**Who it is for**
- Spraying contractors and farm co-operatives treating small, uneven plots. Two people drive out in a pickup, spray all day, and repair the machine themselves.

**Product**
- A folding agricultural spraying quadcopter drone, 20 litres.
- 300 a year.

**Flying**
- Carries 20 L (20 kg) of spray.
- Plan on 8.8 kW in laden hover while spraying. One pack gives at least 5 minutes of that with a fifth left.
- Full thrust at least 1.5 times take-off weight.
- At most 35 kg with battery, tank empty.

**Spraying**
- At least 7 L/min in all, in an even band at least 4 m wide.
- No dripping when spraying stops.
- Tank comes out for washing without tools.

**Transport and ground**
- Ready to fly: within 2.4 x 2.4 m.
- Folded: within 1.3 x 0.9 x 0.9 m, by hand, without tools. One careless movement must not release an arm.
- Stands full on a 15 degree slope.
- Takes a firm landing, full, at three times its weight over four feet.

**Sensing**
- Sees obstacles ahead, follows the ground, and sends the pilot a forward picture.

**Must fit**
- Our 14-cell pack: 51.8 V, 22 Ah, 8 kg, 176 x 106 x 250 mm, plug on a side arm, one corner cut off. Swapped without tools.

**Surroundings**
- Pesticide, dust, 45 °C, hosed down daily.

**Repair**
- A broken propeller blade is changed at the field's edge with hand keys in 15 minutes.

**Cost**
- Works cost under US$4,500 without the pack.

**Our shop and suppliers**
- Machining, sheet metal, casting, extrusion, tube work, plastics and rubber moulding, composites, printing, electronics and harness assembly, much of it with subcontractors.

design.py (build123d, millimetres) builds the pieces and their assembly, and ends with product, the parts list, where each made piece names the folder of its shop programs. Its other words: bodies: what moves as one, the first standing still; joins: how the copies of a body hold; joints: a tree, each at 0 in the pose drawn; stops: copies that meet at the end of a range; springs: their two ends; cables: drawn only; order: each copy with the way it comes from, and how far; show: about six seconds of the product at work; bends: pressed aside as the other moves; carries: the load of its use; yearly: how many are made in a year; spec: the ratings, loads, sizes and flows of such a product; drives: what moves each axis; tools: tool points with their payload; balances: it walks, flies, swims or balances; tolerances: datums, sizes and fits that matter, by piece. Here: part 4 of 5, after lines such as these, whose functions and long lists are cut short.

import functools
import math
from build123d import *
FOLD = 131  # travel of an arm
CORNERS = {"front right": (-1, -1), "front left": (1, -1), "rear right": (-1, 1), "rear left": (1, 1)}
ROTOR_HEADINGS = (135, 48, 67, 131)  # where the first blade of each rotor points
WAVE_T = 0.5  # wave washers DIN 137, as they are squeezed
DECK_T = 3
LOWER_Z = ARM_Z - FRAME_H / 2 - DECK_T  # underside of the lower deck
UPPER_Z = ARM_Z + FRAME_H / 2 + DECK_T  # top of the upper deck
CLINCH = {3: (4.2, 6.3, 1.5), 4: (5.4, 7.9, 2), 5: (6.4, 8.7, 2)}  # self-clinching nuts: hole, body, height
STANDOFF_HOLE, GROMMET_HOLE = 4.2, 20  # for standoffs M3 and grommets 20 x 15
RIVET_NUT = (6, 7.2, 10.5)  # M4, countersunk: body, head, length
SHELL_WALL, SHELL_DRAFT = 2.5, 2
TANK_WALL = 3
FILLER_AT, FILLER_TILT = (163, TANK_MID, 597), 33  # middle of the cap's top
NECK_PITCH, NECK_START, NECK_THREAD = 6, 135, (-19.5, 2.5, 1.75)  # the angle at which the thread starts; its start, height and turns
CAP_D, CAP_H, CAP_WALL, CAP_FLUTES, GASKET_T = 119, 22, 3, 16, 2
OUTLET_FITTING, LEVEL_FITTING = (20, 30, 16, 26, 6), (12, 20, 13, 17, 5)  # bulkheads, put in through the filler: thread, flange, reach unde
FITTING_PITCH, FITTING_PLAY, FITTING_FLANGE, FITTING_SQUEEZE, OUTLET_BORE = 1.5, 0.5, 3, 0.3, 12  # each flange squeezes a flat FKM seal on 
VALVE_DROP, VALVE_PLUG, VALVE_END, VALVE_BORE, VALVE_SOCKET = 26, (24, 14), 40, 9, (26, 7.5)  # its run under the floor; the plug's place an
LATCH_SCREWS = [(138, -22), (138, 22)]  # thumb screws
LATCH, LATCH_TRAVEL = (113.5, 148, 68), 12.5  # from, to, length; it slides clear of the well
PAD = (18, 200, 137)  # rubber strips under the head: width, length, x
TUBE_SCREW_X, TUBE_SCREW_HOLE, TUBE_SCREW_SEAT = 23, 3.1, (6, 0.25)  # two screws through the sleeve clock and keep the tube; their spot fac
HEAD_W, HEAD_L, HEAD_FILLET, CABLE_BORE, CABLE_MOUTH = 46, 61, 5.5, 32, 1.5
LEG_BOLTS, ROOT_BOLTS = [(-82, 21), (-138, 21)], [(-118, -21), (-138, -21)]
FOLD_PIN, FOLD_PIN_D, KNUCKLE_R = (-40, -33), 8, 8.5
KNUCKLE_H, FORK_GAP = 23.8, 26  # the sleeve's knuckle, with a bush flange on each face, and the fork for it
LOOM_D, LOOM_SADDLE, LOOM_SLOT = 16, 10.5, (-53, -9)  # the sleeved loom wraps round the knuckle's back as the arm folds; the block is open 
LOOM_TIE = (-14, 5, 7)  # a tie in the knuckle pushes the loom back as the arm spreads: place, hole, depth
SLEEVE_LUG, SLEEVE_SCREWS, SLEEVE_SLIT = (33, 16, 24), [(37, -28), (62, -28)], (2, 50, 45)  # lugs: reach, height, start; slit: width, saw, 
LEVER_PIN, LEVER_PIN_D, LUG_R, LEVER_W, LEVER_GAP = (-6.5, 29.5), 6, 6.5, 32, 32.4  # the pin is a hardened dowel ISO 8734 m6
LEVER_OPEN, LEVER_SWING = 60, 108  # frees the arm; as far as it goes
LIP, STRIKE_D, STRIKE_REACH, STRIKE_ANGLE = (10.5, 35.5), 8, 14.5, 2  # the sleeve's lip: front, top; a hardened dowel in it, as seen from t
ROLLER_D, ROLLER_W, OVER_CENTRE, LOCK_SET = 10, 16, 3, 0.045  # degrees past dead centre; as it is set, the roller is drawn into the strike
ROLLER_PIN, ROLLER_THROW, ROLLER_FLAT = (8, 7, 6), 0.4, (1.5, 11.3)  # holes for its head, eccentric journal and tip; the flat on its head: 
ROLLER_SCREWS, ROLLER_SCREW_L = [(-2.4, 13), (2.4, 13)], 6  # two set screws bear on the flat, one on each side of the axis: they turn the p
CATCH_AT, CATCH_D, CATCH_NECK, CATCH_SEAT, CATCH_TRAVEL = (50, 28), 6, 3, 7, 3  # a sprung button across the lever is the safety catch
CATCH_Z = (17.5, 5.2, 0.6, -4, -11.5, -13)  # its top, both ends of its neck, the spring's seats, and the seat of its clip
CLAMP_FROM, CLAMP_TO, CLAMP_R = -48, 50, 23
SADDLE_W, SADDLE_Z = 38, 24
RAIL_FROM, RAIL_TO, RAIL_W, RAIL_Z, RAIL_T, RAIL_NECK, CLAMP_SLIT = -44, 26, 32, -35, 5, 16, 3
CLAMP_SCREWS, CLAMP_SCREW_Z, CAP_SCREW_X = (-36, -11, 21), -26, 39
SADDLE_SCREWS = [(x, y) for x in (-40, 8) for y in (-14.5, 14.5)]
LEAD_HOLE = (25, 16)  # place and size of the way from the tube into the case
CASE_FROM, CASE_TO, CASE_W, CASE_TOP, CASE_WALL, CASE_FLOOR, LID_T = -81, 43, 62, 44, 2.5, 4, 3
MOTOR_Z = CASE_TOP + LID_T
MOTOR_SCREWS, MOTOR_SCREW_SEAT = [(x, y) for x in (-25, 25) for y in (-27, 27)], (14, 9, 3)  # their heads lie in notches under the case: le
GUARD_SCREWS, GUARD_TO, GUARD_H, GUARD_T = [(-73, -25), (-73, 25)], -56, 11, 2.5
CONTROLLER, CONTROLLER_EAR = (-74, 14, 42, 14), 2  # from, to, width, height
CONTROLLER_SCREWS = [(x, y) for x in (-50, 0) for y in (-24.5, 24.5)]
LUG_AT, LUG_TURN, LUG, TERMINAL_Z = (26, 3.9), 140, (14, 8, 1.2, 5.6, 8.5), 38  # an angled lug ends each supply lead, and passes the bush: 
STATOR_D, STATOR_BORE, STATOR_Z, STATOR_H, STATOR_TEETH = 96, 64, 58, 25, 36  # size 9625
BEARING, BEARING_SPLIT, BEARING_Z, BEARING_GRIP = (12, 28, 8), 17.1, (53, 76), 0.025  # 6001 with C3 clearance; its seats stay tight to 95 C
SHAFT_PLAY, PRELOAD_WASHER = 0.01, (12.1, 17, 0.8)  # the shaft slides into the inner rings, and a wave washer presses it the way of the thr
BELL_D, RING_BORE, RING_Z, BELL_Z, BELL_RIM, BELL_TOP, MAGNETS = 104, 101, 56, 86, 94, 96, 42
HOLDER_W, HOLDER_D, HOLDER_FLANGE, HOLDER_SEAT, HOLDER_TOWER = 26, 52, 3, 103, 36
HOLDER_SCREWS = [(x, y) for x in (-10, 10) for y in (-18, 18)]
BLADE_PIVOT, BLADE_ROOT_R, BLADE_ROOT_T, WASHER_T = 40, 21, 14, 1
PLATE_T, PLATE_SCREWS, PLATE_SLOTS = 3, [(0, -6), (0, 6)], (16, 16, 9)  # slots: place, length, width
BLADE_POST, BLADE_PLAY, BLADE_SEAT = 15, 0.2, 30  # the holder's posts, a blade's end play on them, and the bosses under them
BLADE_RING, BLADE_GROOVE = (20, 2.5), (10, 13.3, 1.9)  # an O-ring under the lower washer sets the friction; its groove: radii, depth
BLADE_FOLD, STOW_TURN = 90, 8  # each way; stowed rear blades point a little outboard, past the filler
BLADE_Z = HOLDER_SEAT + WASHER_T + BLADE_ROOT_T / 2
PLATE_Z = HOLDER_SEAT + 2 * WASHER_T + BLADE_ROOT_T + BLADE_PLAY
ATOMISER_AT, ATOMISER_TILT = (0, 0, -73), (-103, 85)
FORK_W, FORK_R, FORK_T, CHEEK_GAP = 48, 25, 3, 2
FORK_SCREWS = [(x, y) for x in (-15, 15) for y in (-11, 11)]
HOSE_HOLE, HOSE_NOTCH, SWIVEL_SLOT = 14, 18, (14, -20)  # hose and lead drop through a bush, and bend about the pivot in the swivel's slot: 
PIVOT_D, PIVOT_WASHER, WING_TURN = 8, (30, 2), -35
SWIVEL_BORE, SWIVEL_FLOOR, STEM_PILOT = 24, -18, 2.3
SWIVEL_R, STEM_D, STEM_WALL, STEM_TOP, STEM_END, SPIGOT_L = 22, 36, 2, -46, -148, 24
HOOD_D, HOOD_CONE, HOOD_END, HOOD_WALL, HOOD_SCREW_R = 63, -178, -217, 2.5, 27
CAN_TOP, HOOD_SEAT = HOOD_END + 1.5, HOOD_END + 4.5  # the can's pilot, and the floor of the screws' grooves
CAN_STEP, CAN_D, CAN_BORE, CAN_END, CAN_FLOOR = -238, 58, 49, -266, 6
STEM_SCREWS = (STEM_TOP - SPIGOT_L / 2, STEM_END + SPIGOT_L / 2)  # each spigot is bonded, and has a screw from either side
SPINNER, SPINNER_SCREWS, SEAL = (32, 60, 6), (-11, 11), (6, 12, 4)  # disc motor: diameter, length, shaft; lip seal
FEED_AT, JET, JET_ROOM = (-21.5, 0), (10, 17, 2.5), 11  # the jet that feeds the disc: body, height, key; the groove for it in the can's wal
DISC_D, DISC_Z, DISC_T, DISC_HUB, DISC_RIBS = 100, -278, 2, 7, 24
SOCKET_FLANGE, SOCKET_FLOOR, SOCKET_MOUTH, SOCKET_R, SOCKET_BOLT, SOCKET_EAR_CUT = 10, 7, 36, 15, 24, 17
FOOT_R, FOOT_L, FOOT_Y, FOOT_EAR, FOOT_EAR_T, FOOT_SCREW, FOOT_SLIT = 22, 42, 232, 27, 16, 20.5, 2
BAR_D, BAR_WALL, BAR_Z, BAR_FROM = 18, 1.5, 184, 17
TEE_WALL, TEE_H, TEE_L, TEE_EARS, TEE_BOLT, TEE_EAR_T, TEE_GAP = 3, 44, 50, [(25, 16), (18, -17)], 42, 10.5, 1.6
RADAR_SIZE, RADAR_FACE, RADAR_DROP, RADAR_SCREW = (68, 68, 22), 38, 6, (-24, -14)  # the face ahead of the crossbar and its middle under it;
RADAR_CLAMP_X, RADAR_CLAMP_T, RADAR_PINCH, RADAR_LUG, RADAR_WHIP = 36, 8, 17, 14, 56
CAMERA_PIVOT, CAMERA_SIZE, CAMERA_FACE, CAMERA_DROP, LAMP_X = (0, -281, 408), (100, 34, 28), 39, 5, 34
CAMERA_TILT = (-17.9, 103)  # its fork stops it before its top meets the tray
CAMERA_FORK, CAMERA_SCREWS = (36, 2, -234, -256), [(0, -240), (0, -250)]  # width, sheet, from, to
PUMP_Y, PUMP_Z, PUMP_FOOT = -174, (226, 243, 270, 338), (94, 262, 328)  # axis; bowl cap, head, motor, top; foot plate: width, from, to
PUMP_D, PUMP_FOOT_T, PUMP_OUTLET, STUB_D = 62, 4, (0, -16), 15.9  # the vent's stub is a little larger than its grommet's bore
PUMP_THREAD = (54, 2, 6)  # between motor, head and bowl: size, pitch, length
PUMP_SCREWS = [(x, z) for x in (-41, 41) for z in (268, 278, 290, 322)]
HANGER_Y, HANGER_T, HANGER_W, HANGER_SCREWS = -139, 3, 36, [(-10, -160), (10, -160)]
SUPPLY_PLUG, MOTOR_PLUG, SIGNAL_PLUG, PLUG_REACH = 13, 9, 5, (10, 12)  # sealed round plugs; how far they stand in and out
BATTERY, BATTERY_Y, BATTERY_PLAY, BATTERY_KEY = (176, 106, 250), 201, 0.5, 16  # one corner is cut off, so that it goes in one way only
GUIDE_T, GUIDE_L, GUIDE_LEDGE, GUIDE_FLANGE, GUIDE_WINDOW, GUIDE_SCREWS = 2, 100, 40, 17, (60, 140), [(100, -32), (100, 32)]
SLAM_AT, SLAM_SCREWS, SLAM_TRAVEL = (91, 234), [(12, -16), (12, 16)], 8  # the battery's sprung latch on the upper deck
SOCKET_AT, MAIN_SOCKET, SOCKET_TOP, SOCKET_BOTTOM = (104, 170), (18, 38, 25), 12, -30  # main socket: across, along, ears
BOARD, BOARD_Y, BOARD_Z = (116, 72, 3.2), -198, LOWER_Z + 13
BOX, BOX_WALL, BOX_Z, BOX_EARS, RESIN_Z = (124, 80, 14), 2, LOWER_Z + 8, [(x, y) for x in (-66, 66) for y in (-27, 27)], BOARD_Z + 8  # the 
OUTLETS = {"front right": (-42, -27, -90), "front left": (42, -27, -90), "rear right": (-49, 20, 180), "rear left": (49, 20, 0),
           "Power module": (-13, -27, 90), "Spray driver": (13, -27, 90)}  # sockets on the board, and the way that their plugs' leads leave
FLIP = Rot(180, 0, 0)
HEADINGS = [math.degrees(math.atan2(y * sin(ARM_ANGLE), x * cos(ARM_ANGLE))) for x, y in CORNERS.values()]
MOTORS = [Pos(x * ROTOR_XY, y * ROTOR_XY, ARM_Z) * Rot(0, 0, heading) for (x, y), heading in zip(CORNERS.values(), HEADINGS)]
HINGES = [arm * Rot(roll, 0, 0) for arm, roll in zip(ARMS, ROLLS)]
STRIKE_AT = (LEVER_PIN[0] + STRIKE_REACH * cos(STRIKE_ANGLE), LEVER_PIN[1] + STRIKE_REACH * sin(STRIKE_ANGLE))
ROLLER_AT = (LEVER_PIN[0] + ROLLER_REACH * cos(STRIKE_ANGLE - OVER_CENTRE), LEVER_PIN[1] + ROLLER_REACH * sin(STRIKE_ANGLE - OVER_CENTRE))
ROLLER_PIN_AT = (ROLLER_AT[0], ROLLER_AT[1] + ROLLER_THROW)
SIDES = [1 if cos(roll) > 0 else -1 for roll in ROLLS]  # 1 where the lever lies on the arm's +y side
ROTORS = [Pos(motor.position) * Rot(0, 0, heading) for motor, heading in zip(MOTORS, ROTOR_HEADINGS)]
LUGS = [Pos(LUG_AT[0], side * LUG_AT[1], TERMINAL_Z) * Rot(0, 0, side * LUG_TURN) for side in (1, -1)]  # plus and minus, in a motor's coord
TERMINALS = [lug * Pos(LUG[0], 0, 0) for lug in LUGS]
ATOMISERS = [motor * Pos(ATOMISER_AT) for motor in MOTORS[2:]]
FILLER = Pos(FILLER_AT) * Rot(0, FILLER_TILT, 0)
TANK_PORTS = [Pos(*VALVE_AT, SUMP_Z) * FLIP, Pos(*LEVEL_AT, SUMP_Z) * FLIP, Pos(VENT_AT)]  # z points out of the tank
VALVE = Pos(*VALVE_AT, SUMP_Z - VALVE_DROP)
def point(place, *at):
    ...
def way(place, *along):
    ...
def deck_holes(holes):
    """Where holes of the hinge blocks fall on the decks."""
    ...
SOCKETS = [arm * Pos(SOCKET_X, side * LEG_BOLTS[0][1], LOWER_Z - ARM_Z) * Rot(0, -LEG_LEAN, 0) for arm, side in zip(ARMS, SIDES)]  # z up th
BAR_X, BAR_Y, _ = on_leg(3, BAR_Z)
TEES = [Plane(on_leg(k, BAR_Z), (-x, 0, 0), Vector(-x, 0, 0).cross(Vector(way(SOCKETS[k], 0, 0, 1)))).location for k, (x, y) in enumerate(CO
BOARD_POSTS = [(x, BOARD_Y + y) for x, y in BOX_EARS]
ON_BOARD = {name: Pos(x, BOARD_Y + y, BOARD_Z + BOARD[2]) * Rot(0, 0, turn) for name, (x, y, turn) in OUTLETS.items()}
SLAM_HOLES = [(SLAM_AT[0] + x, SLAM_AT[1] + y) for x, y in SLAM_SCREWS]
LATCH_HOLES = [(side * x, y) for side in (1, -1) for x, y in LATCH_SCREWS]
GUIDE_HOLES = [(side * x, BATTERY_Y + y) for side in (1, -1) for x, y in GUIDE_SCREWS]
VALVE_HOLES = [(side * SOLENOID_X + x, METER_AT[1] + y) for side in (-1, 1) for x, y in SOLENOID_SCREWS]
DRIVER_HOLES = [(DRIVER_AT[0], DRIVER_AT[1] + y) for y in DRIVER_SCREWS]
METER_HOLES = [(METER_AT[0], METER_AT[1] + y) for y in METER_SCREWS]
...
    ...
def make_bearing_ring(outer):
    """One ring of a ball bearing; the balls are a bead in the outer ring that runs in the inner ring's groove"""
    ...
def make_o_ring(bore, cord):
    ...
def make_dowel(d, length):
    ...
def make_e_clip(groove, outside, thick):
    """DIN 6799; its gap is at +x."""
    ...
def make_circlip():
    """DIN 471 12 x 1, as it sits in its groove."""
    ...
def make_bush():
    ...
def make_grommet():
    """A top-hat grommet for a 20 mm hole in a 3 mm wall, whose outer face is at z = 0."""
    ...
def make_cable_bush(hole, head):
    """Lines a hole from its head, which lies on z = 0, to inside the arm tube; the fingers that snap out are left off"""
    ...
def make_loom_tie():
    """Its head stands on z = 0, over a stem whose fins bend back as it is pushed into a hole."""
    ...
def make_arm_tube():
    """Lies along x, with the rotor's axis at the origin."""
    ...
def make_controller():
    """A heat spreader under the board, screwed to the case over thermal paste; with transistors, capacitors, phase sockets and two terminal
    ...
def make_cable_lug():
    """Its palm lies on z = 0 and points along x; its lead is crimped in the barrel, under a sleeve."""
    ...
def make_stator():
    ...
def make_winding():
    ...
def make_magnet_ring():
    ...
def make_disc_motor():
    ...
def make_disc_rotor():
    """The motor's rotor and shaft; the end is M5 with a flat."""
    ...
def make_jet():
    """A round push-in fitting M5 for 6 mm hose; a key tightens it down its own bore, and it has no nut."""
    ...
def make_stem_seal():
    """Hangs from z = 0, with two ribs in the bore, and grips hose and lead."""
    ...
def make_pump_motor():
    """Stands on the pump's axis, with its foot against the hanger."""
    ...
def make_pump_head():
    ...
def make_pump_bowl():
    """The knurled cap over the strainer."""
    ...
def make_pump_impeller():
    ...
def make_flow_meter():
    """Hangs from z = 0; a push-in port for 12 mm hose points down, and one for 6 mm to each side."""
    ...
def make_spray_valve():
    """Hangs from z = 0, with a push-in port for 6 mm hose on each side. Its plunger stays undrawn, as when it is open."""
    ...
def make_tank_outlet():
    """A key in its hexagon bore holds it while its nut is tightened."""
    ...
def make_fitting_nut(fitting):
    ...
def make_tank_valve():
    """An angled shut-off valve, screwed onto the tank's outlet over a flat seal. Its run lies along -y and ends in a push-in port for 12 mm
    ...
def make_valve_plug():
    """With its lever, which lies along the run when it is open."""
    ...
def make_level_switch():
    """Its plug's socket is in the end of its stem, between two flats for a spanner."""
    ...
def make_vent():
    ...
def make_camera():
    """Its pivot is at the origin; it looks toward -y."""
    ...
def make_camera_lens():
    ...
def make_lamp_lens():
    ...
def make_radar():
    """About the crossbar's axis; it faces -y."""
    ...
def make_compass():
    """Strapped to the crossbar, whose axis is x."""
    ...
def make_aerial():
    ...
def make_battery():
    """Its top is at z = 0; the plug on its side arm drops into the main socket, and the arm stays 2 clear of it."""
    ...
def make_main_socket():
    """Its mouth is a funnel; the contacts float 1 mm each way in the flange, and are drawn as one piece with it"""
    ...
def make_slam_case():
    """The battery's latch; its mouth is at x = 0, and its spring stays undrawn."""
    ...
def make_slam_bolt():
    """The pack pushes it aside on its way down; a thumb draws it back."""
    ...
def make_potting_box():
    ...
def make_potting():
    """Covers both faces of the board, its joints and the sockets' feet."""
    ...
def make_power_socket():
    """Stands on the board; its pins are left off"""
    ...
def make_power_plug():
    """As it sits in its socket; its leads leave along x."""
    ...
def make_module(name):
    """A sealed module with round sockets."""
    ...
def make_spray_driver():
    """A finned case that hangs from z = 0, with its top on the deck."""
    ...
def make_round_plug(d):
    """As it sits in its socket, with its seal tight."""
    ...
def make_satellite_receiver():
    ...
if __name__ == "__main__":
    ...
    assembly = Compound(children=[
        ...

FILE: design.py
        # tank and pump
        Location() * make_tank(),  # Tank-1
        FILLER * make_filler_cap(),  # Filler cap-1
        FILLER * Pos(0, 0, -CAP_WALL) * make_cap_gasket(),  # Cap gasket-1
        TANK_PORTS[0] * make_tank_outlet(),  # Tank outlet-1
        TANK_PORTS[0] * Pos(0, 0, -TANK_WALL - GASKET_T) * make_ring(*OUTLET_FITTING[:2], GASKET_T),  # Outlet seal-1
        TANK_PORTS[0] * make_fitting_nut(OUTLET_FITTING),  # Outlet nut-1
        TANK_PORTS[0] * Pos(0, 0, OUTLET_FITTING[2]) * make_ring(OUTLET_BORE, OUTLET_FITTING[0] - 1, GASKET_T),  # Valve seal-1
        VALVE * make_tank_valve(),  # Tank valve-1
        VALVE * make_valve_plug(),  # Valve plug-1
        TANK_PORTS[1] * make_level_switch(),  # Level switch-1
        TANK_PORTS[1] * Pos(0, 0, -TANK_WALL - GASKET_T) * make_ring(*LEVEL_FITTING[:2], GASKET_T),  # Level seal-1
        TANK_PORTS[1] * make_fitting_nut(LEVEL_FITTING),  # Level nut-1
        TANK_PORTS[2] * make_grommet(),  # Tank grommet-1
        TANK_PORTS[2] * make_vent(),  # Vent-1
        *[Pos(side * PAD[2], 0, UPPER_Z) * make_tank_pad() for side in (-1, 1)],  # Tank pad
        *[Pos(0, 0, LOWER_Z - DECK_T) * Rot(0, 0, turn) * make_tank_latch() for turn in (0, 180)],  # Tank latch
        *[Pos(x, y, LOWER_Z - DECK_T) * FLIP * make_ring(4.3, 9, WAVE_T) for x, y in LATCH_HOLES],  # Thumb screw washer
        *[Pos(x, y, LOWER_Z - DECK_T - WAVE_T) * FLIP * make_thumb_screw() for x, y in LATCH_HOLES],  # Thumb screw
        Location() * make_pump_hanger(),  # Pump hanger-1
        *[Pos(x, y, LOWER_Z - HANGER_T) * FLIP * make_button_screw(4, 8) for x, y in HANGER_SCREWS],  # Hanger screw
        PUMP * make_pump_motor(),  # Pump motor-1
        PUMP * make_pump_head(),  # Pump head-1
        PUMP * make_pump_bowl(),  # Pump bowl-1
        PUMP * make_pump_impeller(),  # Pump impeller-1
        *[Pos(x, HANGER_Y - HANGER_T - PUMP_FOOT_T, z) * Rot(90, 0, 0) * make_button_screw(3, 8) for x, z in PUMP_SCREWS],  # Pump screw
        METER * make_flow_meter(),  # Flow meter-1
        *[Pos(x, y, LOWER_Z - 3) * FLIP * make_button_screw(3, 8) for x, y in METER_HOLES],  # Meter screw
        *[place * make_spray_valve() for place in SOLENOIDS],  # Spray valve
        *[Pos(x, y, LOWER_Z - 3) * FLIP * make_button_screw(3, 8) for x, y in VALVE_HOLES],  # Valve screw
        DRIVER_PLACE * make_spray_driver(),  # Spray driver-1
        *[Pos(x, y, LOWER_Z - 3) * FLIP * make_button_screw(3, 8) for x, y in DRIVER_HOLES],  # Driver screw
        DRIVER_PLACE * DRIVER_PORTS["supply"] * make_round_plug(SUPPLY_PLUG),  # Supply plug-1
        *[DRIVER_PLACE * DRIVER_PORTS[name] * make_round_plug(MOTOR_PLUG) for name in ("left disc", "right disc", "pump")],  # Motor plug
        # battery and electrics
        Pos(0, BATTERY_Y, UPPER_Z) * make_battery(),  # Battery-1
        *[Pos(0, BATTERY_Y, LOWER_Z) * Rot(0, 0, turn) * make_battery_guide() for turn in (0, 180)],  # Battery guide
        *[Pos(x, y, LOWER_Z - GUIDE_T) * FLIP * make_button_screw(4, 8) for x, y in GUIDE_HOLES],  # Guide screw
        Pos(*SLAM_AT, UPPER_Z) * make_slam_case(),  # Battery latch-1
        Pos(*SLAM_AT, UPPER_Z) * make_slam_bolt(),  # Latch bolt-1
        *[Pos(x, y, UPPER_Z + 2) * make_button_screw(4, 8) for x, y in SLAM_HOLES],  # Latch screw
        Pos(*SOCKET_AT, UPPER_Z) * make_main_socket(),  # Main socket-1
        *[Pos(x, y, UPPER_Z + 3) * make_button_screw(3, 8) for x, y in SOCKET_HOLES],  # Socket screw
        *[Pos(x, y, LOWER_Z) * make_ring(3, STANDOFF_HOLE, BOX_Z - LOWER_Z) for x, y in BOARD_POSTS],  # Standoff
        Pos(0, BOARD_Y) * make_potting_box(),  # Potting box-1
        Pos(0, BOARD_Y, BOARD_Z) * make_distribution_board(),  # Distribution board-1
        Pos(0, BOARD_Y) * make_potting(),  # Potting-1
        *[place * make_power_socket() for place in ON_BOARD.values()],  # Power socket
        *[place * make_power_plug() for place in ON_BOARD.values()],  # Power plug
        *[Pos(x, y, BOX_Z + BOX_WALL) * make_button_screw(3, 8) for x, y in BOARD_POSTS],  # Board screw
        Pos(0, BOARD_Y, UPPER_Z) * make_avionics_plate(),  # Avionics plate-1
        *[Pos(x, y, SHELF_TOP) * make_button_screw(3, 8) for x, y in SHELF_HOLES],  # Avionics screw
        ON_SHELF["Flight controller"] * make_module("Flight controller"),  # Flight controller-1
        ON_SHELF["Bus hub"] * make_module("Bus hub"),  # Bus hub-1
        ON_SHELF["Power module"] * make_module("Power module"),  # Power module-1
        ON_SHELF["Radio receiver"] * make_module("Radio receiver"),  # Radio receiver-1
        ON_SHELF["Satellite receiver"] * make_satellite_receiver(),  # Satellite receiver-1
        *[place * make_aerial() for place in AERIALS],  # Aerial
        *[place * Pos(0, 0, SHELL_WALL) * make_nut(6) for place in AERIALS],  # Aerial nut
        # camera and radar
        Location() * make_camera_fork(),  # Camera fork-1
        *[Pos(x, y, LOWER_Z - CAMERA_FORK[1]) * FLIP * make_button_screw(3, 8) for x, y in CAMERA_SCREWS],  # Camera fork screw
        Pos(CAMERA_PIVOT) * make_camera(),  # Camera-1
        Pos(CAMERA_PIVOT) * WINDOWS[0] * make_camera_lens(),  # Camera lens-1
        *[Pos(CAMERA_PIVOT) * window * make_lamp_lens() for window in WINDOWS[1:]],  # Lamp lens
        *[cheek * make_ring(4.3, 9, WAVE_T) for cheek in CAMERA_CHEEKS],  # Camera washer
        *[cheek * Pos(0, 0, WAVE_T) * make_button_screw(4, 12) for cheek in CAMERA_CHEEKS],  # Camera screw
        RADARS[0] * make_radar(),  # Radar-1
        RADARS[1] * make_radar(),  # Terrain radar-1
        RADARS[0] * make_compass(),  # Compass-1
        *[clamp * make_radar_clamp() for clamp in RADAR_CLAMPS],  # Radar clamp
        *[clamp * Pos(RADAR_PINCH, RADAR_LUG / 2) * Rot(-90, 0, 0) * make_cap_screw(3, 14) for clamp in RADAR_CLAMPS],  # Radar pinch screw
        *[radar * Pos(0, *RADAR_SCREW) * Rot(0, side * 90, 0) * Pos(0, 0, RADAR_CLAMP_X + RADAR_CLAMP_T) * make_button_screw(4, 16) for radar in RADARS for side in (-1, 1)],  # Radar screw
        # landing gear
        *[Rot(0, 0, turn) * make_leg_frame() for turn in (180, 0)],  # Leg frame
        *[socket * make_leg_socket() for socket in SOCKETS],  # Leg socket
        *[Pos(x, y, UPPER_Z) * make_cap_screw(5, 65) for x, y in deck_holes(LEG_BOLTS)],  # Leg bolt
        *[place * make_cap_screw(4, 35) for place in SOCKET_BOLTS],  # Leg screw
        *[place * Pos(0, 0, 2 - 2 * SOCKET_R) * FLIP * make_nut(4) for place in SOCKET_BOLTS],  # Leg nut
        *[foot * make_foot() for foot in FEET],  # Foot
        *[place * make_button_screw(3, 20) for place in FOOT_SCREWS],  # Foot screw
        *[place * Pos(0, 0, -FOOT_EAR_T) * FLIP * make_nut(3) for place in FOOT_SCREWS],  # Foot nut
        *[tee * make_tee_half_a() for tee in TEES],  # Right tee half
        *[tee * make_tee_half_b() for tee in TEES],  # Left tee half
        *[tee * Pos(BAR_X, 0) * make_crossbar() for tee in TEES[::2]],  # Crossbar
        *[place * make_cap_screw(3, 16) for place in TEE_EAR_SCREWS],  # Tee screw
        *[place * Pos(0, 0, -TEE_EAR_T) * FLIP * make_nut(3) for place in TEE_EAR_SCREWS],  # Tee nut
        *[place * make_cap_screw(3, 30) for place in TEE_BOLTS],  # Crossbar screw
        *[place * Pos(0, 0, -BAR_D - 2 * TEE_WALL - 1) * FLIP * make_nut(3) for place in TEE_BOLTS],  # Crossbar nut
        # hinges
        *[hinge * make_hinge_block_a() for hinge in HINGES[::2]],  # Right hinge block
        *[hinge * make_hinge_block_b() for hinge in HINGES[1::2]],  # Left hinge block
        *[hinge * make_hinge_sleeve() for hinge in HINGES],  # Hinge sleeve
        *[hinge * Pos(x, y, SLEEVE_LUG[1] / 2) * make_cap_screw(4, 20) for hinge in HINGES for x, y in SLEEVE_SCREWS],  # Sleeve screw
        *[hinge * Rot(turn, 0, 0) * Pos(TUBE_SCREW_X, 0, HEAD_W / 2 - TUBE_SCREW_SEAT[1]) * make_button_screw(3, 5) for hinge in HINGES for turn in (0, 180)],  # Tube screw
        *[hinge * Pos(*STRIKE_AT, -ROLLER_W / 2) * make_dowel(STRIKE_D, ROLLER_W) for hinge in HINGES],  # Strike pin
        *[hinge * Pos(LOOM_TIE[0], FOLD_PIN[1] - KNUCKLE_R + 2 * LOOM_SADDLE) * Rot(-90, 0, 0) * make_loom_tie() for hinge in HINGES],  # Loom tie
        *[pin * Rot(turn, 0, 0) * Pos(0, 0, KNUCKLE_H / 2) * make_bush() for pin in FOLD_PINS for turn in (0, 180)],  # Bush
        *[pin * Pos(0, 0, HEAD_W / 2) * make_fold_pin() for pin in FOLD_PINS],  # Fold pin
        *[pin * Pos(0, 0, -HEAD_W / 2 - 0.95) * Rot(0, 0, 90 * side) * make_e_clip(6, 12, 0.7) for pin, side in zip(FOLD_PINS, SIDES)],  # Pin clip
        *[hinge * make_lock_lever() for hinge in HINGES],  # Lock lever

        *[hinge * Pos(*ROLLER_AT) * make_lock_roller() for hinge in HINGES],  # Lock roller
        *[hinge * Pos(*ROLLER_PIN_AT) * make_roller_pin() for hinge in HINGES],  # Roller pin
        *[hinge * Pos(*ROLLER_PIN_AT) * Pos(x, ROLLER_FLAT[0] + ROLLER_SCREW_L, z) * Rot(-90, 0, 0) * make_set_screw(3, ROLLER_SCREW_L) for hinge in HINGES for x, z in ROLLER_SCREWS],  # Roller screw
        *[hinge * Pos(*LEVER_PIN, 0.5 - HEAD_W / 2) * make_dowel(LEVER_PIN_D, HEAD_W - 1) for hinge in HINGES],  # Lever pin
        *[hinge * Pos(*CATCH_AT) * make_catch_button() for hinge in HINGES],  # Catch button
        *[hinge * Pos(*CATCH_AT, CATCH_Z[4]) * make_catch_spring() for hinge in HINGES],  # Catch spring
        *[hinge * Pos(*CATCH_AT, CATCH_Z[5] - 0.6) * Rot(0, 0, 180) * make_e_clip(2.3, 6, 0.6) for hinge in HINGES],  # Catch clip
        # arms and motor mounts
        *[motor * make_arm_tube() for motor in MOTORS],  # Arm tube
        *[motor * make_motor_clamp() for motor in MOTORS],  # Motor clamp
        *[motor * Pos(x, -RAIL_NECK / 2, CLAMP_SCREW_Z) * Rot(90, 0, 0) * make_cap_screw(4, 16) for motor in MOTORS for x in CLAMP_SCREWS],  # Clamp screw
        *[motor * Plane.YZ.offset(CLAMP_TO).location * make_end_cap() for motor in MOTORS],  # End cap
        *[motor * Pos(CAP_SCREW_X, 0) * Rot(turn, 0, 0) * Pos(0, 0, CLAMP_R) * make_set_screw(3, 8) for motor in MOTORS for turn in (90, -90)],  # Cap screw
        *[motor * make_controller_case() for motor in MOTORS],  # Controller case
        *[motor * Pos(x, y, SADDLE_Z + CASE_FLOOR) * make_countersunk_screw(4, 12) for motor in MOTORS for x, y in SADDLE_SCREWS],  # Case screw
        *[motor * Pos(LEAD_HOLE[0], 0, SADDLE_Z + CASE_FLOOR) * make_cable_bush(LEAD_HOLE[1], SADDLE_Z + CASE_FLOOR) for motor in MOTORS],  # Lead bush
        *[motor * Pos(ATOMISER_AT[0], 0, RAIL_Z) * FLIP * make_cable_bush(HOSE_HOLE, -RAIL_Z) for motor in MOTORS[2:]],  # Hose bush
        *[motor * make_controller() for motor in MOTORS],  # Motor controller
        *[motor * Pos(x, y, SADDLE_Z + CASE_FLOOR + CONTROLLER_EAR) * make_button_screw(3, 6) for motor in MOTORS for x, y in CONTROLLER_SCREWS],  # Controller screw
        *[motor * lug * make_cable_lug() for motor in MOTORS for lug in LUGS],  # Cable lug
        *[motor * terminal * Pos(0, 0, LUG[2]) * make_button_screw(4, 8) for motor in MOTORS for terminal in TERMINALS],  # Terminal screw
        *[motor * Pos(0, 0, CASE_TOP) * make_controller_lid() for motor in MOTORS],  # Controller lid
        *[motor * Pos(0, 0, MOTOR_Z) * make_wire_guard() for motor in MOTORS],  # Wire guard
        *[motor * Pos(x, y, MOTOR_Z + GUARD_T) * make_button_screw(3, 12) for motor in MOTORS for x, y in GUARD_SCREWS],  # Guard screw
        # motors
        *[motor * make_stator_carrier() for motor in MOTORS],  # Stator carrier
        *[motor * Pos(x, y, SADDLE_Z + MOTOR_SCREW_SEAT[2]) * FLIP * make_button_screw(4, 25) for motor in MOTORS for x, y in MOTOR_SCREWS],  # Motor screw
        *[motor * make_stator() for motor in MOTORS],  # Stator
        *[motor * make_winding() for motor in MOTORS],  # Winding
        *[motor * Pos(0, 0, z) * make_bearing_ring(True) for motor in MOTORS for z in BEARING_Z],  # Bearing outer ring
        *[rotor * Pos(0, 0, z) * make_bearing_ring(False) for rotor in ROTORS for z in BEARING_Z],  # Bearing inner ring
        *[rotor * Pos(0, 0, BEARING_Z[1] + BEARING[2]) * make_ring(*PRELOAD_WASHER) for rotor in ROTORS],  # Preload washer
        *[rotor * make_motor_shaft() for rotor in ROTORS],  # Motor shaft
        *[rotor * Pos(0, 0, BEARING_Z[0] - 1) * make_circlip() for rotor in ROTORS],  # Circlip
        *[rotor * make_motor_bell() for rotor in ROTORS],  # Motor bell
        *[rotor * make_magnet_ring() for rotor in ROTORS],  # Magnet ring
        # propellers
        *[rotor * make_blade_holder() for rotor in ROTORS],  # Blade holder
        *[rotor * Pos(x, y, BELL_TOP + HOLDER_FLANGE) * make_cap_screw(4, 12) for rotor in ROTORS for x, y in HOLDER_SCREWS],  # Holder screw
        *[rotor * Pos(0, 0, PLATE_Z) * make_blade_plate() for rotor in ROTORS],  # Blade plate
        *[rotor * Pos(x, y, PLATE_Z + PLATE_T) * make_button_screw(4, 12) for rotor in ROTORS for x, y in PLATE_SCREWS],  # Plate screw
        *[place * Pos(0, 0, PLATE_Z + PLATE_T) * make_button_screw(6, 20) for place in BLADES],  # Blade bolt
        *[place * Pos(0, 0, z) * make_ring(BLADE_POST + BLADE_PLAY, BLADE_SEAT, WASHER_T) for place in BLADES for z in (HOLDER_SEAT, PLATE_Z - WASHER_T)],  # Blade washer
        *[place * Pos(0, 0, HOLDER_SEAT - BLADE_GROOVE[2] + BLADE_RING[1] / 2) * make_o_ring(*BLADE_RING) for place in BLADES],  # Blade ring
        *[place * Pos(0, 0, BLADE_Z) * make_blade_cw() for place in BLADES[:2] + BLADES[6:]],  # Clockwise blade
        *[place * Pos(0, 0, BLADE_Z) * make_blade_ccw() for place in BLADES[2:6]],  # Anticlockwise blade
        *[place * Pos(0, 0, BLADE_Z) * make_blade_bush() for place in BLADES],  # Blade bush
        # atomisers
        *[place * Rot(0, 0, turn) * make_atomiser_cheek() for place in ATOMISERS for turn in (0, 180)],  # Atomiser cheek
        *[place * Pos(x, y, RAIL_Z - ATOMISER_AT[2] - FORK_T) * FLIP * make_button_screw(4, 8) for place in ATOMISERS for x, y in FORK_SCREWS],  # Fork screw
        *[place * Rot(turn, 0, 0) * Pos(0, 0, FORK_W / 2) * make_ring(8.4, *PIVOT_WASHER) for place in ATOMISERS for turn in (-90, 90)],  # Pivot washer
        *[place * Rot(turn, 0, 0) * Pos(0, 0, FORK_W / 2 + PIVOT_WASHER[1]) * make_ring(8.4, 15, WAVE_T) for place in ATOMISERS for turn in (-90, 90)],  # Pivot spring washer
        *[place * Rot(-90, 0, 0) * Pos(0, 0, FORK_W / 2 + PIVOT_WASHER[1] + WAVE_T) * make_cap_screw(PIVOT_D, 16) for place in ATOMISERS],  # Pivot bolt
        *[place * Rot(90, 0, 0) * Pos(0, 0, FORK_W / 2 + PIVOT_WASHER[1] + WAVE_T) * Rot(0, 0, WING_TURN) * make_wing_screw() for place in ATOMISERS],  # Wing screw
        *[place * make_atomiser_swivel() for place in ATOMISERS],  # Atomiser swivel
        *[place * Pos(0, 0, SWIVEL_FLOOR) * make_stem_seal() for place in ATOMISERS],  # Stem seal
        *[place * make_atomiser_stem() for place in ATOMISERS],  # Atomiser stem
        *[place * Rot(0, 0, turn) * Pos(STEM_D / 2, 0, STEM_SCREWS[0]) * Rot(0, 90, 0) * make_button_screw(3, 6) for place in ATOMISERS for turn in (0, 180)],  # Swivel screw
        *[place * Rot(0, 0, turn) * Pos(STEM_D / 2, 0, STEM_SCREWS[1]) * Rot(0, 90, 0) * make_tapping_screw(2.9, 9.5) for place in ATOMISERS for turn in (0, 180)],  # Stem screw
        *[place * make_atomiser_hood() for place in ATOMISERS],  # Atomiser hood
        *[place * Rot(0, 0, turn) * Pos(HOOD_SCREW_R, 0, HOOD_SEAT) * make_cap_screw(3, 10) for place in ATOMISERS for turn in range(45, 360, 90)],  # Hood screw
        *[place * make_atomiser_can() for place in ATOMISERS],  # Atomiser can
        *[place * Pos(*FEED_AT, CAN_END + CAN_FLOOR) * make_jet() for place in ATOMISERS],  # Jet
        *[place * Pos(0, 0, CAN_END) * make_ring(*SEAL) for place in ATOMISERS],  # Lip seal
        *[place * make_disc_motor() for place in ATOMISERS],  # Disc motor
        *[place * Pos(0, y, CAN_END) * FLIP * make_button_screw(3, 10) for place in ATOMISERS for y in SPINNER_SCREWS],  # Disc motor screw
        *[place * make_disc_rotor() for place in ATOMISERS],  # Disc motor rotor
        *[place * Pos(0, 0, DISC_Z) * make_atomiser_disc() for place in ATOMISERS],  # Atomiser disc
        *[place * Pos(0, 0, DISC_Z) * make_disc_hub() for place in ATOMISERS],  # Disc hub
        *[place * Pos(0, 0, DISC_Z) * FLIP * make_nut(5) for place in ATOMISERS],  # Disc nut
    ])


# ================================================================ the product
# Hover at 52.5 kg takes 129 N a rotor: 3,300 rpm, 4.9 N m and 38 A; the rear pair gives 6% more, at 2,150 W. Full thrust is 225 N, at 4,400 rpm and 90 A.
# Each disc takes 0.21 N m to throw 4 L/min at 12,000 rpm. The pump's 44 mm impeller gives 3.8 bar at that speed, and the lines with their valves ask 2.8 bar at 8 L/min.
# To prime, the driver opens both spray valves before the pump starts: they need no pressure to open, so the tank's head (0.027 bar when full, none under 3.5 L) drives the air out through the jets
#   and floods the impeller. Shut, they hold back tank and pump, but the hoses beyond them may still drain a little through the jets.
# Screws in tapped metal, all but the thumb and wing screws, go in with thread lock, and the locks' pins with grease; the joins leave both out
ABOVE, BELOW, AHEAD = (0, 0, 1), (0, 0, -1), (0, -1, 0)
ALLOY, HARD_ALLOY, SHEET, ANODISED, BLACK = "aluminium 6061-T6", "aluminium 7075-T6", "aluminium 5052-H32", "#1b1b1b anodised", "#1b1b1b plastic"
ARM_NAMES = list(CORNERS)
SPRAY_NAMES = ["right", "left"]


def copies(name, k=0, each=1):
    """The copies of a piece that belong to the k-th of several like groups."""
    return [f"{name}-{k * each + n + 1}" for n in range(each)]


def kit(k, *names):
    """The k-th group's copies of several pieces; (name, count) where it has more than one."""
    return [copy for name in names for copy in (copies(name, k) if isinstance(name, str) else copies(name[0], k, name[1]))]


def made(material, finish, names):
    return {name: {"folder": name.lower().replace(" ", "_"), "material": material, "finish": finish} for name in names}


def standard(finish, **sizes):
    return {name: {"bought": size.replace("_", " "), "finish": finish} for size, names in sizes.items() for name in names}


def unit(name, material, finish, grams, **more):
    return {"bought": name, "material": material, "finish": finish, "grams": grams, **more}


def thread(male, d, pitch, start, end):
    return {"male": male, "d": d, "pitch": pitch, "from": list(start), "to": list(end)}


def fitting_thread(male, fitting, start, end):
    return [thread(male, fitting[0], FITTING_PITCH, (0, 0, start), (0, 0, end))]


def pump_thread(male, z, toward):
    return thread(male, *PUMP_THREAD[:2], (0, 0, z), (0, 0, z + toward * PUMP_THREAD[2]))


MOTOR_KV, MOTOR_VOLTS = 100, 54  # wound for 34 inch propellers
MOTOR_KIT = f"frameless outrunner motor 9625, {MOTOR_KV} rpm/V, {MOTOR_VOLTS} V, 2500 W continuous, 4700 W peak"
PUMP_UNIT = "brushless motor with impeller pump head, strainer and push-in ports, 8 L/min, 3.5 bar, 12000 rpm, 54 V 200 W"
CAMERA_UNIT = "flight camera with two LED lamps, 12 V 12 W, sealed"
DISC_UNIT = "sealed brushless motor 32 x 60, 54 V 350 W, 12000 rpm"
VALVE_UNIT = "angled tank shut-off valve, socket M20 x 1.5, push-in port 12, FKM seals"
SLAM_UNIT = "sprung slam latch 24 x 42, bolt 14 x 6, travel 8"
RADAR_THREADS = [thread(False, 4, 0.7, (side * RADAR_CLAMP_X, *RADAR_SCREW), (side * (RADAR_CLAMP_X - 10), *RADAR_SCREW)) for side in (-1, 1)]
GROMMET = "top-hat sealing grommet for a 20 mm hole, 20 x 15, 3 mm wall"
PIECES = {
    **made(ALLOY, ANODISED, names=["Lower deck", "Upper deck", "Right hinge block", "Left hinge block", "Lock lever", "Controller case", "Controller lid", "Stator carrier", "Motor bell",
                                   "Blade holder", "Blade plate", "Atomiser swivel", "Atomiser stem", "Atomiser can", "Leg frame", "Leg socket", "Crossbar", "Radar clamp",
                                   "Tank latch", "Avionics plate"]),
    **made(ALLOY, "aluminium", names=["Beam spacer"]),
    **made(HARD_ALLOY, ANODISED, names=["Hinge sleeve"]),
    **made("aluminium 6063-T6", ANODISED, names=["Side beam", "Cross beam", "Motor clamp"]),
    **made(SHEET, ANODISED, names=["Atomiser cheek", "Pump hanger", "Camera fork", "Battery guide", "Duct wall"]),
    **made("stainless steel 303", "stainless steel", names=["Fold pin", "Catch button", "Motor shaft", "Blade bush", "Disc hub"]),
    **made("stainless steel 420", "stainless steel", names=["Lock roller", "Roller pin"]),
    **made("stainless steel 304", "stainless steel", names=["Catch spring"]),
    **made("ASA", "#e4e4e4 plastic", names=["Canopy"]),
    **made("ASA", BLACK, names=["Tray", "Tail cover"]),
    **made("PA6-GF30", BLACK, names=["Clockwise blade", "Anticlockwise blade", "Arm cradle", "End cap", "Wire guard", "Right tee half", "Left tee half", "Atomiser hood"]),
    **made("PP", BLACK, names=["Atomiser disc", "Filler cap"]),
    **made("HDPE", "#f2f2f2 plastic", names=["Tank"]),
    **made("rubber EPDM", "black rubber", names=["Foot", "Cradle liner", "Tank pad"]),
    **made("rubber FKM", "black rubber", names=["Cap gasket"]),
    **made("FR4", "green", names=["Distribution board"]),
    **standard("blackened stainless steel", ISO7380_M5x60=["Frame bolt"], ISO4762_M5x65=["Leg bolt"], ISO4762_M8x16=["Pivot bolt"], ISO4762_M4x65=["Canopy screw"], ISO7380_M3x6=["Swivel screw", "Duct screw", "Controller screw"], ISO4762_M4x35=["Leg screw"],
               ISO4762_M4x20=["Sleeve screw"], ISO4762_M4x16=["Clamp screw", "Cradle screw"], ISO4762_M4x12=["Holder screw"], ISO10642_M4x12=["Case screw"], ISO7380_M4x25=["Motor screw"], ISO7380_M3x5=["Tube screw"], ISO7380_M4x16=["Radar screw"],
               ISO7380_M6x20=["Blade bolt"], ISO7380_M4x12=["Plate screw", "Tray screw", "Camera screw"], ISO7380_M4x8=["Latch screw", "Hanger screw", "Fork screw", "Tail screw", "Guide screw", "Terminal screw"],
               ISO7380_M3x20=["Foot screw"], ISO7380_M3x12=["Guard screw"], ISO4762_M3x10=["Hood screw"], ISO4026_M3x8=["Cap screw"], ISO4026_M3x6=["Roller screw"], ISO10511_M4=["Leg nut"], DIN6799_6=["Pin clip"],
               ISO7380_M3x8=["Meter screw", "Valve screw", "Driver screw", "Socket screw", "Avionics screw", "Camera fork screw"], DIN137_M4=["Camera washer", "Thumb screw washer"], DIN137_M8=["Pivot spring washer"]),
    **standard("stainless steel", ISO4762_M3x30=["Crossbar screw"], ISO4762_M3x16=["Tee screw"], ISO4762_M3x14=["Radar pinch screw"], ISO7380_M3x10=["Disc motor screw"], ISO7380_M3x8=["Pump screw", "Board screw"],
               ISO10511_M3=["Foot nut", "Tee nut", "Crossbar nut"], ISO10511_M5=["Disc nut"], ISO4035_M6=["Aerial nut"], STANDOFF_M3x8=["Standoff"],
               CLINCH_M5=["Clinch nut M5"], CLINCH_M4=["Clinch nut M4"], CLINCH_M3=["Clinch nut M3", "Duct nut"], BEARING_6001=["Bearing outer ring", "Bearing inner ring"]),
    "Blade ring": {"bought": "ORING 20x2.5", "finish": "black rubber"},
    "Canopy insert": {"bought": "INSERT M4x8"},
    "Screw guide": unit("round spacer 10 x 4.3 x 50", "aluminium 6061-T6", "aluminium", 8.6),
    "Wing screw": unit("wing screw M8 x 20, DIN 316", "stainless steel 304", "blackened stainless steel", 27, threads=[thread(True, 8, 1.25, (0, 0, 0), (0, 0, -20))]),
    "Stem screw": {"bought": "TAPPING 2.9x9.5", "finish": "blackened stainless steel"},
    "Rivet nut": unit("blind rivet nut M4, countersunk head, for a 6 mm hole in sheet 1.5-3", "stainless steel 304", "stainless steel", 1.3, threads=[thread(False, 4, 0.7, (0, 0, -4), (0, 0, -RIVET_NUT[2]))]),
    "Cradle strap": unit("webbing strap 12 x 1.5 x 320 with an eyelet for M4 and a side-release buckle", "polypropylene webbing", BLACK, 9),
    "Lead bush": unit("snap-in cable bush for a 16 mm hole, 13 long, nylon", "PA6", BLACK, 0.7),
    "Hose bush": unit("snap-in cable bush for a 14 mm hole, 20 long, nylon", "PA6", BLACK, 0.9),
    "Loom tie": unit("fir-tree cable tie 4.6 x 170, for a 5 mm hole", "PA6", BLACK, 0.9, flexible=True),
    "Lever pin": unit("hardened and ground dowel pin ISO 8734 6 m6 x 45, type C1", "stainless steel 420", "stainless steel", 9.8),
    "Strike pin": unit("hardened and ground dowel pin ISO 8734 8 m6 x 16, type C1", "stainless steel 420", "stainless steel", 6.1),
    "Catch clip": {"bought": "DIN6799 2.3", "finish": "stainless steel"},
    "Preload washer": unit("wave spring washer 12 x 17 x 0.2, for 12 mm shaft, 25 N", "spring steel", "blackened spring steel", 0.2, flexible=True),
    "Deck grommet": unit(GROMMET, "rubber EPDM", "black rubber", 2),
    "Tank grommet": unit(f"{GROMMET}, FKM", "rubber FKM", "black rubber", 3),
    "Thumb screw": unit("knurled thumb screw M4 x 10, DIN 464", "stainless steel 303", "stainless steel", 8.6, threads=[thread(True, 4, 0.7, (0, 0, 0), (0, 0, -10))]),
    "Battery latch": unit(SLAM_UNIT, "aluminium", ANODISED, 11),
    "Latch bolt": unit(SLAM_UNIT, "stainless steel 304", "stainless steel", 17),
    "Blade washer": unit("PTFE thrust washer 15.2 x 30 x 1", "PTFE", BLACK, 1.15),
    "Pivot washer": unit("penny washer M8, 8.4 x 30 x 2", "stainless steel 304", "blackened steel", 10),
    "Bush": unit("flanged composite bush 8 x 10 x 9.5, flange 15", "bronze-backed PTFE", "bronze", 2.8),
    "Circlip": unit("shaft circlip DIN 471 12 x 1, groove 11.5 x 1.1", "spring steel", "blackened spring steel", 0.5),
    "Lip seal": unit("rotary shaft seal 6 x 12 x 4, FKM", "rubber FKM", "black rubber", 0.8),
    "Jet": unit("round push-in fitting M5 with inner hexagon 2.5, hose 6 x 4, straight, stainless, FKM", "stainless steel 316", "stainless steel", 5.5, threads=[thread(True, 5, 0.8, (0, 0, 0), (0, 0, -4.5))]),
    "Stem seal": unit("slit and ribbed two-hole sealing insert for a 24 mm bore, 12 long, for lines of 6 and 4, FKM", "rubber FKM", "black rubber", 8.8),
    "Arm tube": unit("woven carbon fibre tube 40 x 36 x 545, ground to 39.95, cut, chamfered and drilled", "carbon fibre laminate", "#222222 plastic", 200),
    "Motor controller": unit("potted field-oriented motor controller with M4 supply terminals and phase sockets, 14 cells, 80 A, 120 A peak, CAN", "FR4 on aluminium", "dark grey plastic", 120,
                             threads=[thread(False, 4, 0.7, point(terminal, 0, 0, 0), point(terminal, 0, 0, -8)) for terminal in TERMINALS]),
    "Cable lug": unit("angled tubular cable lug, 6 mm2, M4, tinned and sleeved", "copper", "tin", 2.2),
    "Stator": unit(f"stator of a {MOTOR_KIT}", "laminated silicon steel", "steel", 437),
    "Winding": unit(f"stator of a {MOTOR_KIT}", "copper", "copper", 225),
    "Magnet ring": unit(f"rotor of a {MOTOR_KIT}", "steel ring with neodymium magnets", "#1b1b1b paint", 215),
    "Disc motor": unit(DISC_UNIT, "aluminium", "aluminium", 130, threads=[thread(False, 3, 0.5, (0, y, CAN_END + CAN_FLOOR), (0, y, CAN_END + CAN_FLOOR + 5)) for y in SPINNER_SCREWS]),
    "Disc motor rotor": unit(DISC_UNIT, "stainless steel 420", "stainless steel", 70, threads=[thread(True, 5, 0.8, (0, 0, DISC_Z + 2), (0, 0, DISC_Z - 7.5))]),
    "Pump motor": unit(PUMP_UNIT, "aluminium", "#222222 paint", 520, threads=[pump_thread(False, PUMP_Z[2], 1)]),
    "Pump head": unit(PUMP_UNIT, "PP", "#a8a8a8 plastic", 45, threads=[pump_thread(True, PUMP_Z[2], 1), pump_thread(True, PUMP_Z[1], -1)]),
    "Pump bowl": unit(PUMP_UNIT, "PP", BLACK, 30, threads=[pump_thread(False, PUMP_Z[1], -1)]),
    "Pump impeller": unit(PUMP_UNIT, "PP", BLACK, 40),
    "Flow meter": unit("turbine flow meter with push-in ports and two outlets, 0.5 to 10 L/min, 5 V", "PP", BLACK, 36),
    "Spray valve": unit("direct-acting 2/2 solenoid valve, shut at rest, 0 to 5 bar either way, bore 4, push-in ports 6, FKM, 48 V 5 W, IP67", "PP", BLACK, 62),
    "Tank outlet": unit("bulkhead tank outlet M20 x 1.5, flange 30", "PP", BLACK, 6, threads=fitting_thread(True, OUTLET_FITTING, -TANK_WALL, OUTLET_FITTING[2])),
    "Outlet seal": unit("flat seal 20 x 30 x 2, FKM", "rubber FKM", "black rubber", 1.5),
    "Outlet nut": unit("bulkhead nut M20 x 1.5, 26 across flats", "PP-GF30", BLACK, 1.8, threads=fitting_thread(False, OUTLET_FITTING, 0, OUTLET_FITTING[4])),
    "Valve seal": unit("flat seal 12 x 19 x 2, FKM", "rubber FKM", "black rubber", 0.6),
    "Tank valve": unit(VALVE_UNIT, "PP", BLACK, 18, threads=fitting_thread(False, OUTLET_FITTING, VALVE_DROP - VALVE_SOCKET[1], VALVE_DROP - OUTLET_FITTING[2] - 1)),
    "Valve plug": unit(VALVE_UNIT, "PP", "#c0281e plastic", 4),
    "Level switch": unit("optical level switch, bulkhead M12 x 1.5, with a sealed plug, 5 V", "polysulfone", BLACK, 8, threads=fitting_thread(True, LEVEL_FITTING, -TANK_WALL, LEVEL_FITTING[2])),
    "Level seal": unit("flat seal 12 x 20 x 2, FKM", "rubber FKM", "black rubber", 0.7),
    "Level nut": unit("bulkhead nut M12 x 1.5, 17 across flats", "PP-GF30", BLACK, 0.8, threads=fitting_thread(False, LEVEL_FITTING, 0, LEVEL_FITTING[4])),
    "Vent": unit("tank breather valve, push-in", "PP", "#9a9a9a plastic", 7),
    "Camera": unit(CAMERA_UNIT, "aluminium", "#222222 paint", 130, threads=[thread(False, 4, 0.7, (side * 16, 0, 0), (side * 4, 0, 0)) for side in (-1, 1)]),
    "Camera lens": unit(CAMERA_UNIT, "glass", "#5a5a5a plastic", 1.5),
    "Lamp lens": unit(CAMERA_UNIT, "glass", "#8c8c8c plastic", 1.5),
    "Radar": unit("obstacle radar 24 GHz, 12 V 2 W, CAN, sealed", "PC", "#3c3c3c plastic", 110, threads=RADAR_THREADS),
    "Terrain radar": unit("terrain radar 24 GHz, 12 V 2 W, CAN, sealed", "PC", "#3c3c3c plastic", 110, threads=RADAR_THREADS),
    "Compass": unit("potted compass with a strap clamp for 18 mm tube, 12 V 0.2 W, CAN", "PC", BLACK, 14),
    "Aerial": unit("rod aerial 2.4 GHz on an M6 bulkhead stud", "TPU", BLACK, 12, threads=[thread(True, 6, 1, (0, 0, 0), (0, 0, 8))]),
    "Battery": unit("lithium battery pack 14S 51.8 V 22 Ah 25 C with protection board, 500 A fuse, thermistor and switch", "lithium cells in a PC case", "#2a2a2a plastic", 8000),
    "Main socket": unit("floating blind-mate anti-spark battery socket, 2 poles with M8 terminals, 60 V 400 A", "PA6", "#d8a018 plastic", 95),
    "Potting box": unit("flanged potting box 124 x 80 x 14", "ABS V0", BLACK, 32),
    "Potting": unit("two-part polyurethane potting resin, V0, poured", "polyurethane resin", BLACK, 75),
    "Power socket": unit("keyed board socket, 2 poles, 60 V 100 A, IP67", "PA6", "#d8a018 plastic", 9),
    "Power plug": unit("keyed angled plug with seal and detent, 2 poles, 60 V 100 A, IP67", "PA6", BLACK, 13),
    "Flight controller": unit("agricultural flight controller with two inertial units, barometer, area limit and lost-link landing, 5 V 3 W, IP67", "aluminium", "dark grey paint", 85),
    "Bus hub": unit("CAN bus hub, 10 ports, 12 V, IP67", "ABS", BLACK, 24),
    "Spray driver": unit("driver for a pump, two atomiser motors and two valves, in a finned case, 60 V in, 25 A, IP67", "aluminium", ANODISED, 125),
    "Supply plug": unit("keyed round plug with seal and detent, 2 poles for 2.5 mm2, 60 V 30 A, IP67", "PA6", BLACK, 7),
    "Motor plug": unit("keyed round plug with seal and detent, 3 poles for 1 mm2, 60 V 12 A, IP67", "PA6", BLACK, 3),
    "Power module": unit("power module, 60 V in, 12 V 3 A and 5 V 3 A out, IP67", "aluminium", "dark grey paint", 45),
    "Radio receiver": unit("radio and video link 2.4 GHz, 12 V 4 W, IP67", "aluminium", "dark grey paint", 55),
    "Satellite receiver": unit("satellite receiver, 5 V 0.5 W, IP67", "ABS", BLACK, 28),
}

BODIES = {"frame": [], "camera": kit(0, "Camera", "Camera lens", ("Lamp lens", 2), ("Camera washer", 2), ("Camera screw", 2)), "impeller": ["Pump impeller-1"], "filler cap": ["Filler cap-1", "Cap gasket-1"],
          "valve plug": ["Valve plug-1"], "battery bolt": ["Latch bolt-1"], "left tank latch": ["Tank latch-1"], "right tank latch": ["Tank latch-2"]}
IN_LOWER = {d: copies(f"Clinch nut M{d}", 0, len(LOWER_NUTS[d])) for d in CLINCH}
IN_UPPER = [copy for d in CLINCH for copy in copies(f"Clinch nut M{d}", 0, len(DECK_NUTS[d])) if copy not in IN_LOWER[d]]
DRIVER_PLUGS = kit(0, "Supply plug", ("Motor plug", 3))
JOINS = [*[[copy, "Lower deck-1", "press"] for copy in sum(IN_LOWER.values(), copies("Standoff", 0, 4))], *[[copy, "Upper deck-1", "press"] for copy in IN_UPPER],
         ["Vent-1", "Tank grommet-1", "press"], ["Cap gasket-1", "Filler cap-1", "press"],
         *[[copy, "Upper deck-1", "glue"] for copy in copies("Tank pad", 0, 2)], *[[f"{name}-1", "Avionics plate-1", "glue"] for name in ON_SHELF],  # modules on foam tape
         *[[copy, f"Crossbar-{k + 1}", "clamp"] for k in (0, 1) for copy in copies("Radar clamp", k, 2)], ["Compass-1", "Crossbar-1", "clamp"],
         ["Tank grommet-1", "Tank-1", "press"], *[[f"{piece}-1", f"{piece} {seat}-{n}", "rests"] for piece, seat in (("Tank", "pad"), ("Battery", "guide")) for n in (1, 2)],
         *[[copy, "Canopy-1", "press"] for copy in copies("Canopy insert", 0, 4)], *[[copy, "Lower deck-1", "glue"] for copy in copies("Screw guide", 0, 4)],
         ["Potting-1", "Potting box-1", "glue"], ["Potting-1", "Distribution board-1", "glue"], *[[f"Power socket-{n + 1}", "Potting-1", "glue"] for n in range(len(OUTLETS))],
         *[[f"Power plug-{n + 1}", f"Power socket-{n + 1}", "press"] for n in range(len(OUTLETS))], *[[copy, "Spray driver-1", "press"] for copy in DRIVER_PLUGS],
         *[[copy, f"Duct wall-{k + 1}", "press"] for k in (0, 1) for copy in copies("Duct nut", k, 2)]]
JOINTS = [{"name": "camera tilt", "type": "hinge", "on": "frame", "moves": "camera", "at": CAMERA_PIVOT, "axis": (1, 0, 0), "range": CAMERA_TILT, "holds_by": ["Camera washer-1", "Camera fork-1"]},
          {"name": "pump", "type": "hinge", "on": "frame", "moves": "impeller", "at": (0, PUMP_Y, PUMP_Z[2]), "axis": ABOVE},
          {"name": "filler cap", "type": "screw", "on": "frame", "moves": "filler cap", "at": FILLER_AT, "axis": way(FILLER, 0, 0, 1), "pitch": NECK_PITCH, "range": [0, 1080], "comes_out": True},
          {"name": "tank valve", "type": "hinge", "on": "frame", "moves": "valve plug", "at": point(VALVE, 0, -VALVE_PLUG[0], 0), "axis": (1, 0, 0), "range": [0, 90], "holds_by": ["Valve plug-1", "Tank valve-1"]},
          {"name": "battery latch", "type": "slide", "on": "frame", "moves": "battery bolt", "at": (*SLAM_AT, UPPER_Z), "axis": (1, 0, 0), "range": [0, SLAM_TRAVEL], "holds_by": ["Latch bolt-1", "Battery latch-1"]},
          *[{"name": f"{name} tank latch", "type": "slide", "on": "frame", "moves": f"{name} tank latch", "at": (side * LATCH_SCREWS[0][0], 0, LOWER_Z), "axis": (side, 0, 0), "range": [0, LATCH_TRAVEL],
             "holds_by": [f"Thumb screw washer-{2 * n}", f"Tank latch-{n}"]} for n, name, side in ((1, "left", 1), (2, "right", -1))]]
DRIVES = [{"joint": "pump", "by": ["Pump motor-1", "Pump impeller-1"], "rated": 0.13, "peak": 0.26, "speed": 12000 * 6}]
STOPS = [{"joint": "camera tilt", "at": CAMERA_TILT[0], "between": ["Camera-1", "Camera fork-1"]},
         *[{"joint": "battery latch", "at": at, "between": ["Latch bolt-1", "Battery latch-1"]} for at in (0, SLAM_TRAVEL)],
         *[{"joint": f"{name} tank latch", "at": at, "between": [f"Tank latch-{n}", f"Thumb screw-{2 * n}"]} for n, name in ((1, "left"), (2, "right")) for at in (0, LATCH_TRAVEL)]]
SPRINGS = []


def signed(angle, period):
    return round((angle + period / 2) % period - period / 2, 1)

def stowed(k):
    """An arm's joints when it is ready to fold: catch pressed, lever open, blades along the arm, atomiser swung in."""
    name, turn = ARM_NAMES[k], signed(HEADINGS[k] + 90 - ROTOR_HEADINGS[k], 180)
    blade_turn = signed(HEADINGS[k] + (180 if k > 1 else 0) - ROTOR_HEADINGS[k] - turn, 360)
    pose = {f"{name} catch": CATCH_TRAVEL, f"{name} lever": LEVER_OPEN, f"{name} rotor": turn, f"{name} blade 1": blade_turn, f"{name} blade 2": -blade_turn}
    pose[f"{name} rotor"] -= STOW_TURN * CORNERS[name][0] if k > 1 else 0
    return pose | ({f"{SPRAY_NAMES[k - 2]} atomiser tilt": ATOMISER_TILT[1]} if k > 1 else {})


BLOCKS = [f"{'Left' if x > 0 else 'Right'} hinge block-{1 if y < 0 else 2}" for x, y in CORNERS.values()]
for k, name in enumerate(ARM_NAMES):
    n, hinge = k + 1, HINGES[k]
    BODIES[f"{name} arm"] = kit(k, "Hinge sleeve", ("Sleeve screw", 2), ("Tube screw", 2), "Strike pin", "Loom tie", ("Bush", 2), "Arm tube", "Motor clamp", ("Clamp screw", 3), "End cap", ("Cap screw", 2), "Controller case", ("Case screw", 4), "Lead bush", "Motor controller",
                                ("Controller screw", 4), ("Cable lug", 2), ("Terminal screw", 2), "Controller lid", "Wire guard", ("Guard screw", 2), "Stator carrier", ("Motor screw", 4), "Stator", "Winding", ("Bearing outer ring", 2))
    BODIES[f"{name} lever"] = kit(k, "Lock lever", "Lock roller", "Roller pin", ("Roller screw", 2), "Catch spring")
    BODIES[f"{name} catch"] = kit(k, "Catch button", "Catch clip")
    BODIES[f"{name} rotor"] = kit(k, ("Bearing inner ring", 2), "Preload washer", "Motor shaft", "Circlip", "Motor bell", "Magnet ring", "Blade holder", ("Holder screw", 4), "Blade plate", ("Plate screw", 2), ("Blade bolt", 2), ("Blade ring", 2))
    JOINS += [[f"Hinge sleeve-{n}", f"Arm tube-{n}", "clamp"], [f"Motor clamp-{n}", f"Arm tube-{n}", "clamp"], [f"Stator-{n}", f"Stator carrier-{n}", "glue"],
              [f"Motor shaft-{n}", f"Motor bell-{n}", "press"], [f"Magnet ring-{n}", f"Motor bell-{n}", "glue"], [f"Circlip-{n}", f"Motor shaft-{n}", "snap"], [f"Pin clip-{n}", f"Fold pin-{n}", "snap"],
              [f"Lever pin-{n}", BLOCKS[k], "press"], *[[copy, f"Hinge sleeve-{n}", "press"] for copy in copies("Bush", k, 2)],
              *[[copy, f"Stator carrier-{n}", "press"] for copy in copies("Bearing outer ring", k, 2)], [f"Strike pin-{n}", f"Hinge sleeve-{n}", "press"], [f"Loom tie-{n}", f"Hinge sleeve-{n}", "press"],
              [f"Catch clip-{n}", f"Catch button-{n}", "snap"], [f"Cradle liner-{n}", f"Arm cradle-{n}", "glue"],
              *[[copy, f"Side beam-{k % 2 + 1}", "crimp"] for copy in copies("Rivet nut", k, 2)], [f"Lead bush-{n}", f"Controller case-{n}", "press"],  # rivet nuts are set, bushes snap
              [f"Foot-{n}", f"Leg frame-{k % 2 + 1}", "clamp"], *[[f"{hand} tee half-{n}", f"Leg frame-{k % 2 + 1}", "clamp"] for hand in ("Right", "Left")]]
    first = {} if k > 1 else stowed(k + 2) | {f"{ARM_NAMES[k + 2]} fold": FOLD}  # the rear arm folds before the front one
    JOINTS += [{"name": f"{name} fold", "type": "hinge", "on": "frame", "moves": f"{name} arm", "at": point(hinge, *FOLD_PIN), "axis": way(hinge, 0, 0, -1), "range": [0, FOLD], "after": first | stowed(k),
                "holds_by": [f"Lock roller-{n}", f"Strike pin-{n}"]},  # when spread; folded, the cradle's liner and strap hold it
               {"name": f"{name} lever", "type": "hinge", "on": "frame", "moves": f"{name} lever", "at": point(hinge, *LEVER_PIN), "axis": way(hinge, 0, 0, 1), "range": [0, LEVER_SWING],
                "after": {f"{name} catch": CATCH_TRAVEL}, "holds_by": [f"Catch button-{n}", f"Hinge sleeve-{n}"]},
               {"name": f"{name} catch", "type": "slide", "on": f"{name} lever", "moves": f"{name} catch", "at": point(hinge, *CATCH_AT), "axis": way(hinge, 0, 0, -1), "range": [0, CATCH_TRAVEL]},
               {"name": f"{name} rotor", "type": "hinge", "on": f"{name} arm", "moves": f"{name} rotor", "at": point(MOTORS[k], 0, 0, STATOR_Z), "axis": ABOVE}]
    STOPS += [{"joint": f"{name} fold", "at": 0, "between": [f"Hinge sleeve-{n}", BLOCKS[k]]}, {"joint": f"{name} fold", "at": FOLD, "between": [f"Arm tube-{n}", f"Cradle liner-{n}"]}]  # the liner's floor, just past its catch
    STOPS += [{"joint": f"{name} lever", "at": 0, "between": [f"Lock lever-{n}", f"Hinge sleeve-{n}"]}, {"joint": f"{name} catch", "at": 0, "between": [f"Catch clip-{n}", f"Lock lever-{n}"]},
              {"joint": f"{name} catch", "at": CATCH_TRAVEL, "between": [f"Catch button-{n}", f"Lock lever-{n}"]}]
    SPRINGS += [{"copy": f"Catch spring-{n}", "from": [f"{name} lever", point(hinge, *CATCH_AT, CATCH_Z[4])], "to": [f"{name} catch", point(hinge, *CATCH_AT, CATCH_Z[3])]}]
    DRIVES += [{"joint": f"{name} rotor", "by": [f"Stator-{n}", f"Magnet ring-{n}"], "rated": 6, "peak": 11, "speed": MOTOR_KV * MOTOR_VOLTS * 6}]
    for b in (1, 2):
        BODIES[f"{name} blade {b}"] = [BLADE_NAMES[2 * k + b - 1], *kit(2 * k + b - 1, "Blade bush", ("Blade washer", 2))]
        JOINS += [[BLADE_NAMES[2 * k + b - 1], f"Blade bush-{2 * k + b}", "overmould"]]
        JOINTS += [{"name": f"{name} blade {b}", "type": "hinge", "on": f"{name} rotor", "moves": f"{name} blade {b}", "at": point(BLADES[2 * k + b - 1], 0, 0, BLADE_Z), "axis": ABOVE, "range": [-BLADE_FOLD, BLADE_FOLD],
                    "holds_by": [f"Blade ring-{2 * k + b}", f"Blade washer-{4 * k + 2 * b - 1}"]}]
